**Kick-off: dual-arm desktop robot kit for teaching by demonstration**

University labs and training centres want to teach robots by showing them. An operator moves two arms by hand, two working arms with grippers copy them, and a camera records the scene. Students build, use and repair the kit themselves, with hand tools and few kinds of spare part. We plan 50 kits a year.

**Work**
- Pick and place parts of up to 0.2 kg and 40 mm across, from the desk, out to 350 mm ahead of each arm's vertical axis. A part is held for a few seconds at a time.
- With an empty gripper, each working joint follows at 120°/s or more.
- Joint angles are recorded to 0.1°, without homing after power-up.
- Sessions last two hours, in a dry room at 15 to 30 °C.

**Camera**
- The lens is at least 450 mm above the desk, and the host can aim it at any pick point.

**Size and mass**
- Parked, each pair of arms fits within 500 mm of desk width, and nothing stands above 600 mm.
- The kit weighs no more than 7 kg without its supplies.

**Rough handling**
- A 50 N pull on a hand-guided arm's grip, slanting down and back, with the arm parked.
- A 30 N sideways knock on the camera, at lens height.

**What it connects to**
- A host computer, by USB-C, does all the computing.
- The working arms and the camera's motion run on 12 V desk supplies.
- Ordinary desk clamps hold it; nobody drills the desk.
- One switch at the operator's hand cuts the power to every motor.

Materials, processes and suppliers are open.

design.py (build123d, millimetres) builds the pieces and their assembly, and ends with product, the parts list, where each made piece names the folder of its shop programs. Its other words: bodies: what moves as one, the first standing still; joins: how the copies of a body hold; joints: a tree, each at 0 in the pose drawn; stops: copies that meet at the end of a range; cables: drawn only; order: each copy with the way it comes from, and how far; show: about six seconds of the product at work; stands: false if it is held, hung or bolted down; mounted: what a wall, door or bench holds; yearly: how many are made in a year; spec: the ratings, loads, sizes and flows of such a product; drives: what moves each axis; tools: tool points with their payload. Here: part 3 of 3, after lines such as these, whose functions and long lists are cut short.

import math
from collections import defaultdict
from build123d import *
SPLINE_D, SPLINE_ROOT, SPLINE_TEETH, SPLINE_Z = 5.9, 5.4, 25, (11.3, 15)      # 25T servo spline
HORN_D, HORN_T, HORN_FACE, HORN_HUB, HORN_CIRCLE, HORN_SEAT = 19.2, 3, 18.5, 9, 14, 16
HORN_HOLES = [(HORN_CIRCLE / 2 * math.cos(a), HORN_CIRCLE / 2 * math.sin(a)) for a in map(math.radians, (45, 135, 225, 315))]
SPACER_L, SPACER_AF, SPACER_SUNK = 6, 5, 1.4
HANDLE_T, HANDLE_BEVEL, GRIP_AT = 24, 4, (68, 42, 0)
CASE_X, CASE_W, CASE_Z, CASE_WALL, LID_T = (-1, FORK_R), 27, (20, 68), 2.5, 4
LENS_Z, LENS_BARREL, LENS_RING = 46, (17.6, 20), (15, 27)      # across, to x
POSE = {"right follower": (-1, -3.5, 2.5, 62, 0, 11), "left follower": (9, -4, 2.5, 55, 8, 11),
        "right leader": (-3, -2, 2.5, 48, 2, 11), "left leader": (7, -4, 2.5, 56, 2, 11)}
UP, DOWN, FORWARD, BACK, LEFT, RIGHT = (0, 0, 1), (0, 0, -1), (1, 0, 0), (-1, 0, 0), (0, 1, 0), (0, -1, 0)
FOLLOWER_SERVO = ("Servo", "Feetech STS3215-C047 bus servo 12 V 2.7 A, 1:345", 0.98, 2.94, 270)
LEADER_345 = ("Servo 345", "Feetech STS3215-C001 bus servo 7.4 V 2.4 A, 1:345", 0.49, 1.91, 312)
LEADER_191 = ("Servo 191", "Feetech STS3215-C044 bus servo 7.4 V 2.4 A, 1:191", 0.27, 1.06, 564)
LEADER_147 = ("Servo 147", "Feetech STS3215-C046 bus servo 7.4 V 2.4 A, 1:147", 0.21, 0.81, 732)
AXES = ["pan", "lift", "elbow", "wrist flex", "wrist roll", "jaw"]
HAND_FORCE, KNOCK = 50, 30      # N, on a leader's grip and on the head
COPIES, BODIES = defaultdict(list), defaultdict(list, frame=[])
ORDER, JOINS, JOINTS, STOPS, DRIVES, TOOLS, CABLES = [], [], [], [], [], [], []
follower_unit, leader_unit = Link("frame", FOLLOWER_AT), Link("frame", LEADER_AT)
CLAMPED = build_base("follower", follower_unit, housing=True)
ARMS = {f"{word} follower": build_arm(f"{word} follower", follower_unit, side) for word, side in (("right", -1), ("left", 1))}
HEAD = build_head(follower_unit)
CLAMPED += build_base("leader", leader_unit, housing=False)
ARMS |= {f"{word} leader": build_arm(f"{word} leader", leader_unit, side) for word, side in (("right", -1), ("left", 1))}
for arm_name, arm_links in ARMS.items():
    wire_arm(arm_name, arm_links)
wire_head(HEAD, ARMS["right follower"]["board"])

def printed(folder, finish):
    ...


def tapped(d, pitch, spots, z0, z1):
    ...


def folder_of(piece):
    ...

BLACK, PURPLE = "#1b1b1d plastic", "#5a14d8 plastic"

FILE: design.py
BLACK_PIECES = ["Left base half", "Right base half", "Splice", "Housing", "Mast", "Pan seat", "Head shoulder", "Camera case", "Camera lid", "Cup", "Board cover", "Leader shoulder",
                "Leader shoulder holder", "Leader upper arm", "Leader forearm", "Leader wrist", "Leader tool body", "Handle", "Trigger"]
PURPLE_PIECES = ["Arm base", "Base motor holder", "Board plate", "Shoulder", "Shoulder holder", "Upper arm", "Forearm", "Wrist holder", "Wrist", "Gripper body", "Moving jaw"]
IN_BLACK_TOO = {"Leader arm base": "Arm base", "Black base motor holder": "Base motor holder", "Leader board plate": "Board plate", "Leader wrist holder": "Wrist holder",
                "Head shoulder holder": "Shoulder holder"}


def all_arms(inward, lift, elbow, flex, roll, jaw):
    """One pose for all four arms: each follower copies its leader."""
    moves = {}
    for name in POSE:
        values = (inward if "right" in name else -inward, lift, elbow, flex, roll, jaw if "follower" in name else -jaw)
        moves |= {f"{name} {axis}": v for axis, v in zip(AXES, values)}
    return moves


product = {
    "name": "Dual-arm desktop robot kit",
    "yearly": 50,
    "pieces": {
        # The filament is a toughened PLA, and inside their walls the pieces are 75 to 85 % air, which the solids don't show
        **{piece: printed(folder_of(piece), BLACK) for piece in BLACK_PIECES},
        **{piece: printed(folder_of(piece), PURPLE) for piece in PURPLE_PIECES},
        **{piece: printed(folder_of(shape), BLACK) for piece, shape in IN_BLACK_TOO.items()},
        "Bus adapter": {"folder": "bus_adapter", "material": "FR4", "finish": "blue plastic"},
        # A servo's motor, gears, bearings and board are counted with its case, and a lead's wires with its two plugs
        **{f"{name} case": {"bought": bought, "material": "PA6-GF30", "finish": "#242426 plastic", "grams": 50.5} for name, bought, *_ in (FOLLOWER_SERVO, LEADER_345, LEADER_191, LEADER_147)},
        **{f"{name} output": {"bought": bought, "material": "brass C360", "finish": "brass", "grams": 2.2, "threads": tapped(3, 0.5, [(0, 0)], SPLINE_Z[1], SPLINE_Z[1] - 7)}
           for name, bought, *_ in (FOLLOWER_SERVO, LEADER_345, LEADER_191, LEADER_147)},
        "Output horn": {"bought": "servo horn disc 19.2, 25-tooth spline", "material": "aluminium 6061-T6", "finish": "aluminium", "grams": 2.3, "threads": tapped(3, 0.5, HORN_HOLES, HORN_FACE, HORN_FACE - HORN_T)},
        "Idler horn": {"bought": "servo idler disc 19.2, plain bore", "material": "aluminium 6061-T6", "finish": "aluminium", "grams": 2, "threads": tapped(3, 0.5, HORN_HOLES, -HORN_FACE, HORN_T - HORN_FACE)},
        "Bus plug": {"bought": "Molex 5264 plug, 3 poles, 3 A, on its lead", "material": "PA6", "finish": "white plastic", "grams": 1.5},
        # The pins of the headers, the jack and the USB socket, and the two jumpers, are left off the solids
        "Bus header": {"bought": "Molex 5267 header, 3 poles, 3 A", "material": "PA6", "finish": "white plastic", "grams": 0.4},
        "Power jack": {"bought": "PJ-063AH barrel jack 5.5 x 2.1, 24 V 8 A", "material": "PBT-GF30", "finish": "black plastic", "grams": 2},
        "Leader power jack": {"bought": "PJ-063BH barrel jack 5.5 x 2.5, 24 V 8 A", "material": "PBT-GF30", "finish": "black plastic", "grams": 2},
        "USB socket": {"bought": "USB-C receptacle, 16 pins, 5 V", "material": "stainless steel 304", "finish": "stainless steel", "grams": 0.6},
        "Camera module": {"bought": "USB camera module 32 x 32 with M12 lens, 5 V 1 W", "material": "ABS", "finish": "black plastic", "grams": 14},

        "Camera plug": {"bought": "Molex 51021 plug, 4 poles, 1 A, on the camera's lead", "material": "PA6", "finish": "white plastic", "grams": 0.1},
        "Camera socket": {"bought": "USB-C panel socket M12, 5 V", "material": "PA6", "finish": "black plastic", "grams": 4, "threads": [{"male": True, "d": 12, "pitch": 1, "from": [0, 0, 0], "to": [0, 0, -16]}]},
        "Socket nut": {"bought": "panel nut M12 x 1", "material": "PA6", "finish": "black plastic", "grams": 0.3, "threads": tapped(12, 1, [(0, 0)], 0, 3)},
        "Spacer": {"bought": "hexagon spacer M2.5 x 6, female at both ends", "material": "brass C360", "finish": "brass", "grams": 0.8, "threads": tapped(2.5, 0.45, [(0, 0)], 0, -SPACER_L)},
        "M3 insert": {"bought": "INSERT M3x4"},
        "M4 insert": {"bought": "INSERT M4x6"},
        "M3 screw": {"bought": "ISO7045 M3x6"},      # horn screws, with a nylon locking patch
        "Frame screw": {"bought": "ISO7045 M3x8", "finish": "blackened steel"},
        "Board screw": {"bought": "ISO7045 M2.5x4"},
        "Plate screw": {"bought": "ISO10642 M2.5x5"},
        "Grommet": {"bought": "slit cable grommet, for a 3 mm lead in an 11 mm hole, wall 2", "material": "rubber", "finish": "black rubber", "grams": 0.8},
        "M2 screw": {"bought": "TAPPING 2x6"},
        "Sleeve screw": {"bought": "TAPPING 2x8"},
        "Cover screw": {"bought": "TAPPING 2.9x16"},
        "Splice screw": {"bought": "TAPPING 2.9x9.5"},
        "Cup screw": {"bought": "TAPPING 2.9x9.5", "finish": "blackened steel"},
        "Foot bolt": {"bought": "ISO4762 M4x14", "finish": "blackened steel"},
    },
    "bodies": dict(BODIES),
    "joins": JOINS,
    "joints": JOINTS,           # the ranges are the controller's; it also keeps a folded arm off its cup and the arms off each other
    "stops": STOPS,
    "drives": DRIVES,           # in teaching, the leaders' servos are switched off and only measure, while hands move them
    "tools": TOOLS,
    # Rails, each from a current-limited desk supply of its own through the barrel jack (8 A) of an arm's bus adapter:
    #   right follower and head 12 V 8 A, left follower 12 V 8 A, by 5.5 x 2.1 plugs; each leader 7.4 V 6 A, by 5.5 x 2.5 plugs.
    #   Lift and elbow at stall, with wrist, jaw and head holding, draw 7 A. A suppressor diode shorts a reversed supply.
    #   Each adapter makes 3.3 V, 30 mA, for its USB bridge and bus buffers from the host's USB or from the rail, whichever is higher.
    #   Camera: 5 V 0.2 A from the host's USB, by the panel socket and the black lead up the mast.
    # Each servo holds its own motor driver and 12-bit magnetic encoder (2.4 to 2.7 A at stall, cut off after 2 s and at 55 C), and one
    # three-wire lead reaches it. The servos' sockets bear 3 A, so the bus runs in branches, each behind a 3 A time-lag fuse:
    #   adapter > pan > lift: 1.8 A with the payload at full reach;
    #   adapter > elbow > wrist flex > wrist roll > jaw: 2.4 A with that payload gripped at the jaw's rated torque;
    #   right follower's adapter > head pan > head tilt: 0.3 A.
    #   A start or one stalled servo passes a fuse for the 2 s; a lasting overload or a short opens it, and the other branches go on.
    # The kit has no brake, fan or stop button: the supplies share one switched mains strip at the operator's hand, which cuts all drives.
    # The supplies, the host and its USB leads are outside the robot, so the cables end at the jacks and sockets
    "cables": CABLES,
    "order": ORDER,
    "show": [
        {"move": {**all_arms(20, 55, -70, -5, 0, -20), "head tilt": 30}, "seconds": 1.2},
        {"move": {**all_arms(22, 110, -100, 5, 0, -70), "head tilt": 55, "head pan": -25}, "seconds": 1.2},
        {"move": all_arms(22, 110, -100, 5, 0, -12), "seconds": 0.6},
        {"move": {**all_arms(17, 85, -120, -45, 80, -12), "head tilt": 25, "head pan": 25}, "seconds": 1.3},
        {"move": {**all_arms(20, 55, -70, -5, 0, -50), "head pan": 0}, "seconds": 1},
        {"move": {**all_arms(0, 0, 0, 0, 0, 0), "head tilt": 0}, "seconds": 1.2},
    ],
    "stands": False,
    "mounted": CLAMPED,         # folded, each unit stands by itself; for work, desk clamps grip its rear windows, and they are left out
    "spec": {
        "grams": 5300,
        "volts": 12,            # the followers and the head; the leaders take 7.4
        "loads": [
            {"on": "Handle-1", "newtons": HAND_FORCE, "way": ARMS["right leader"]["tool"].way(LEFT), "at": ARMS["right leader"]["tool"].point(GRIP_AT)},
            {"on": "Camera case-1", "newtons": KNOCK, "way": HEAD["camera"].way(LEFT), "at": HEAD["camera"].point((0, -CASE_W, LENS_Z))},
        ],
    },
}
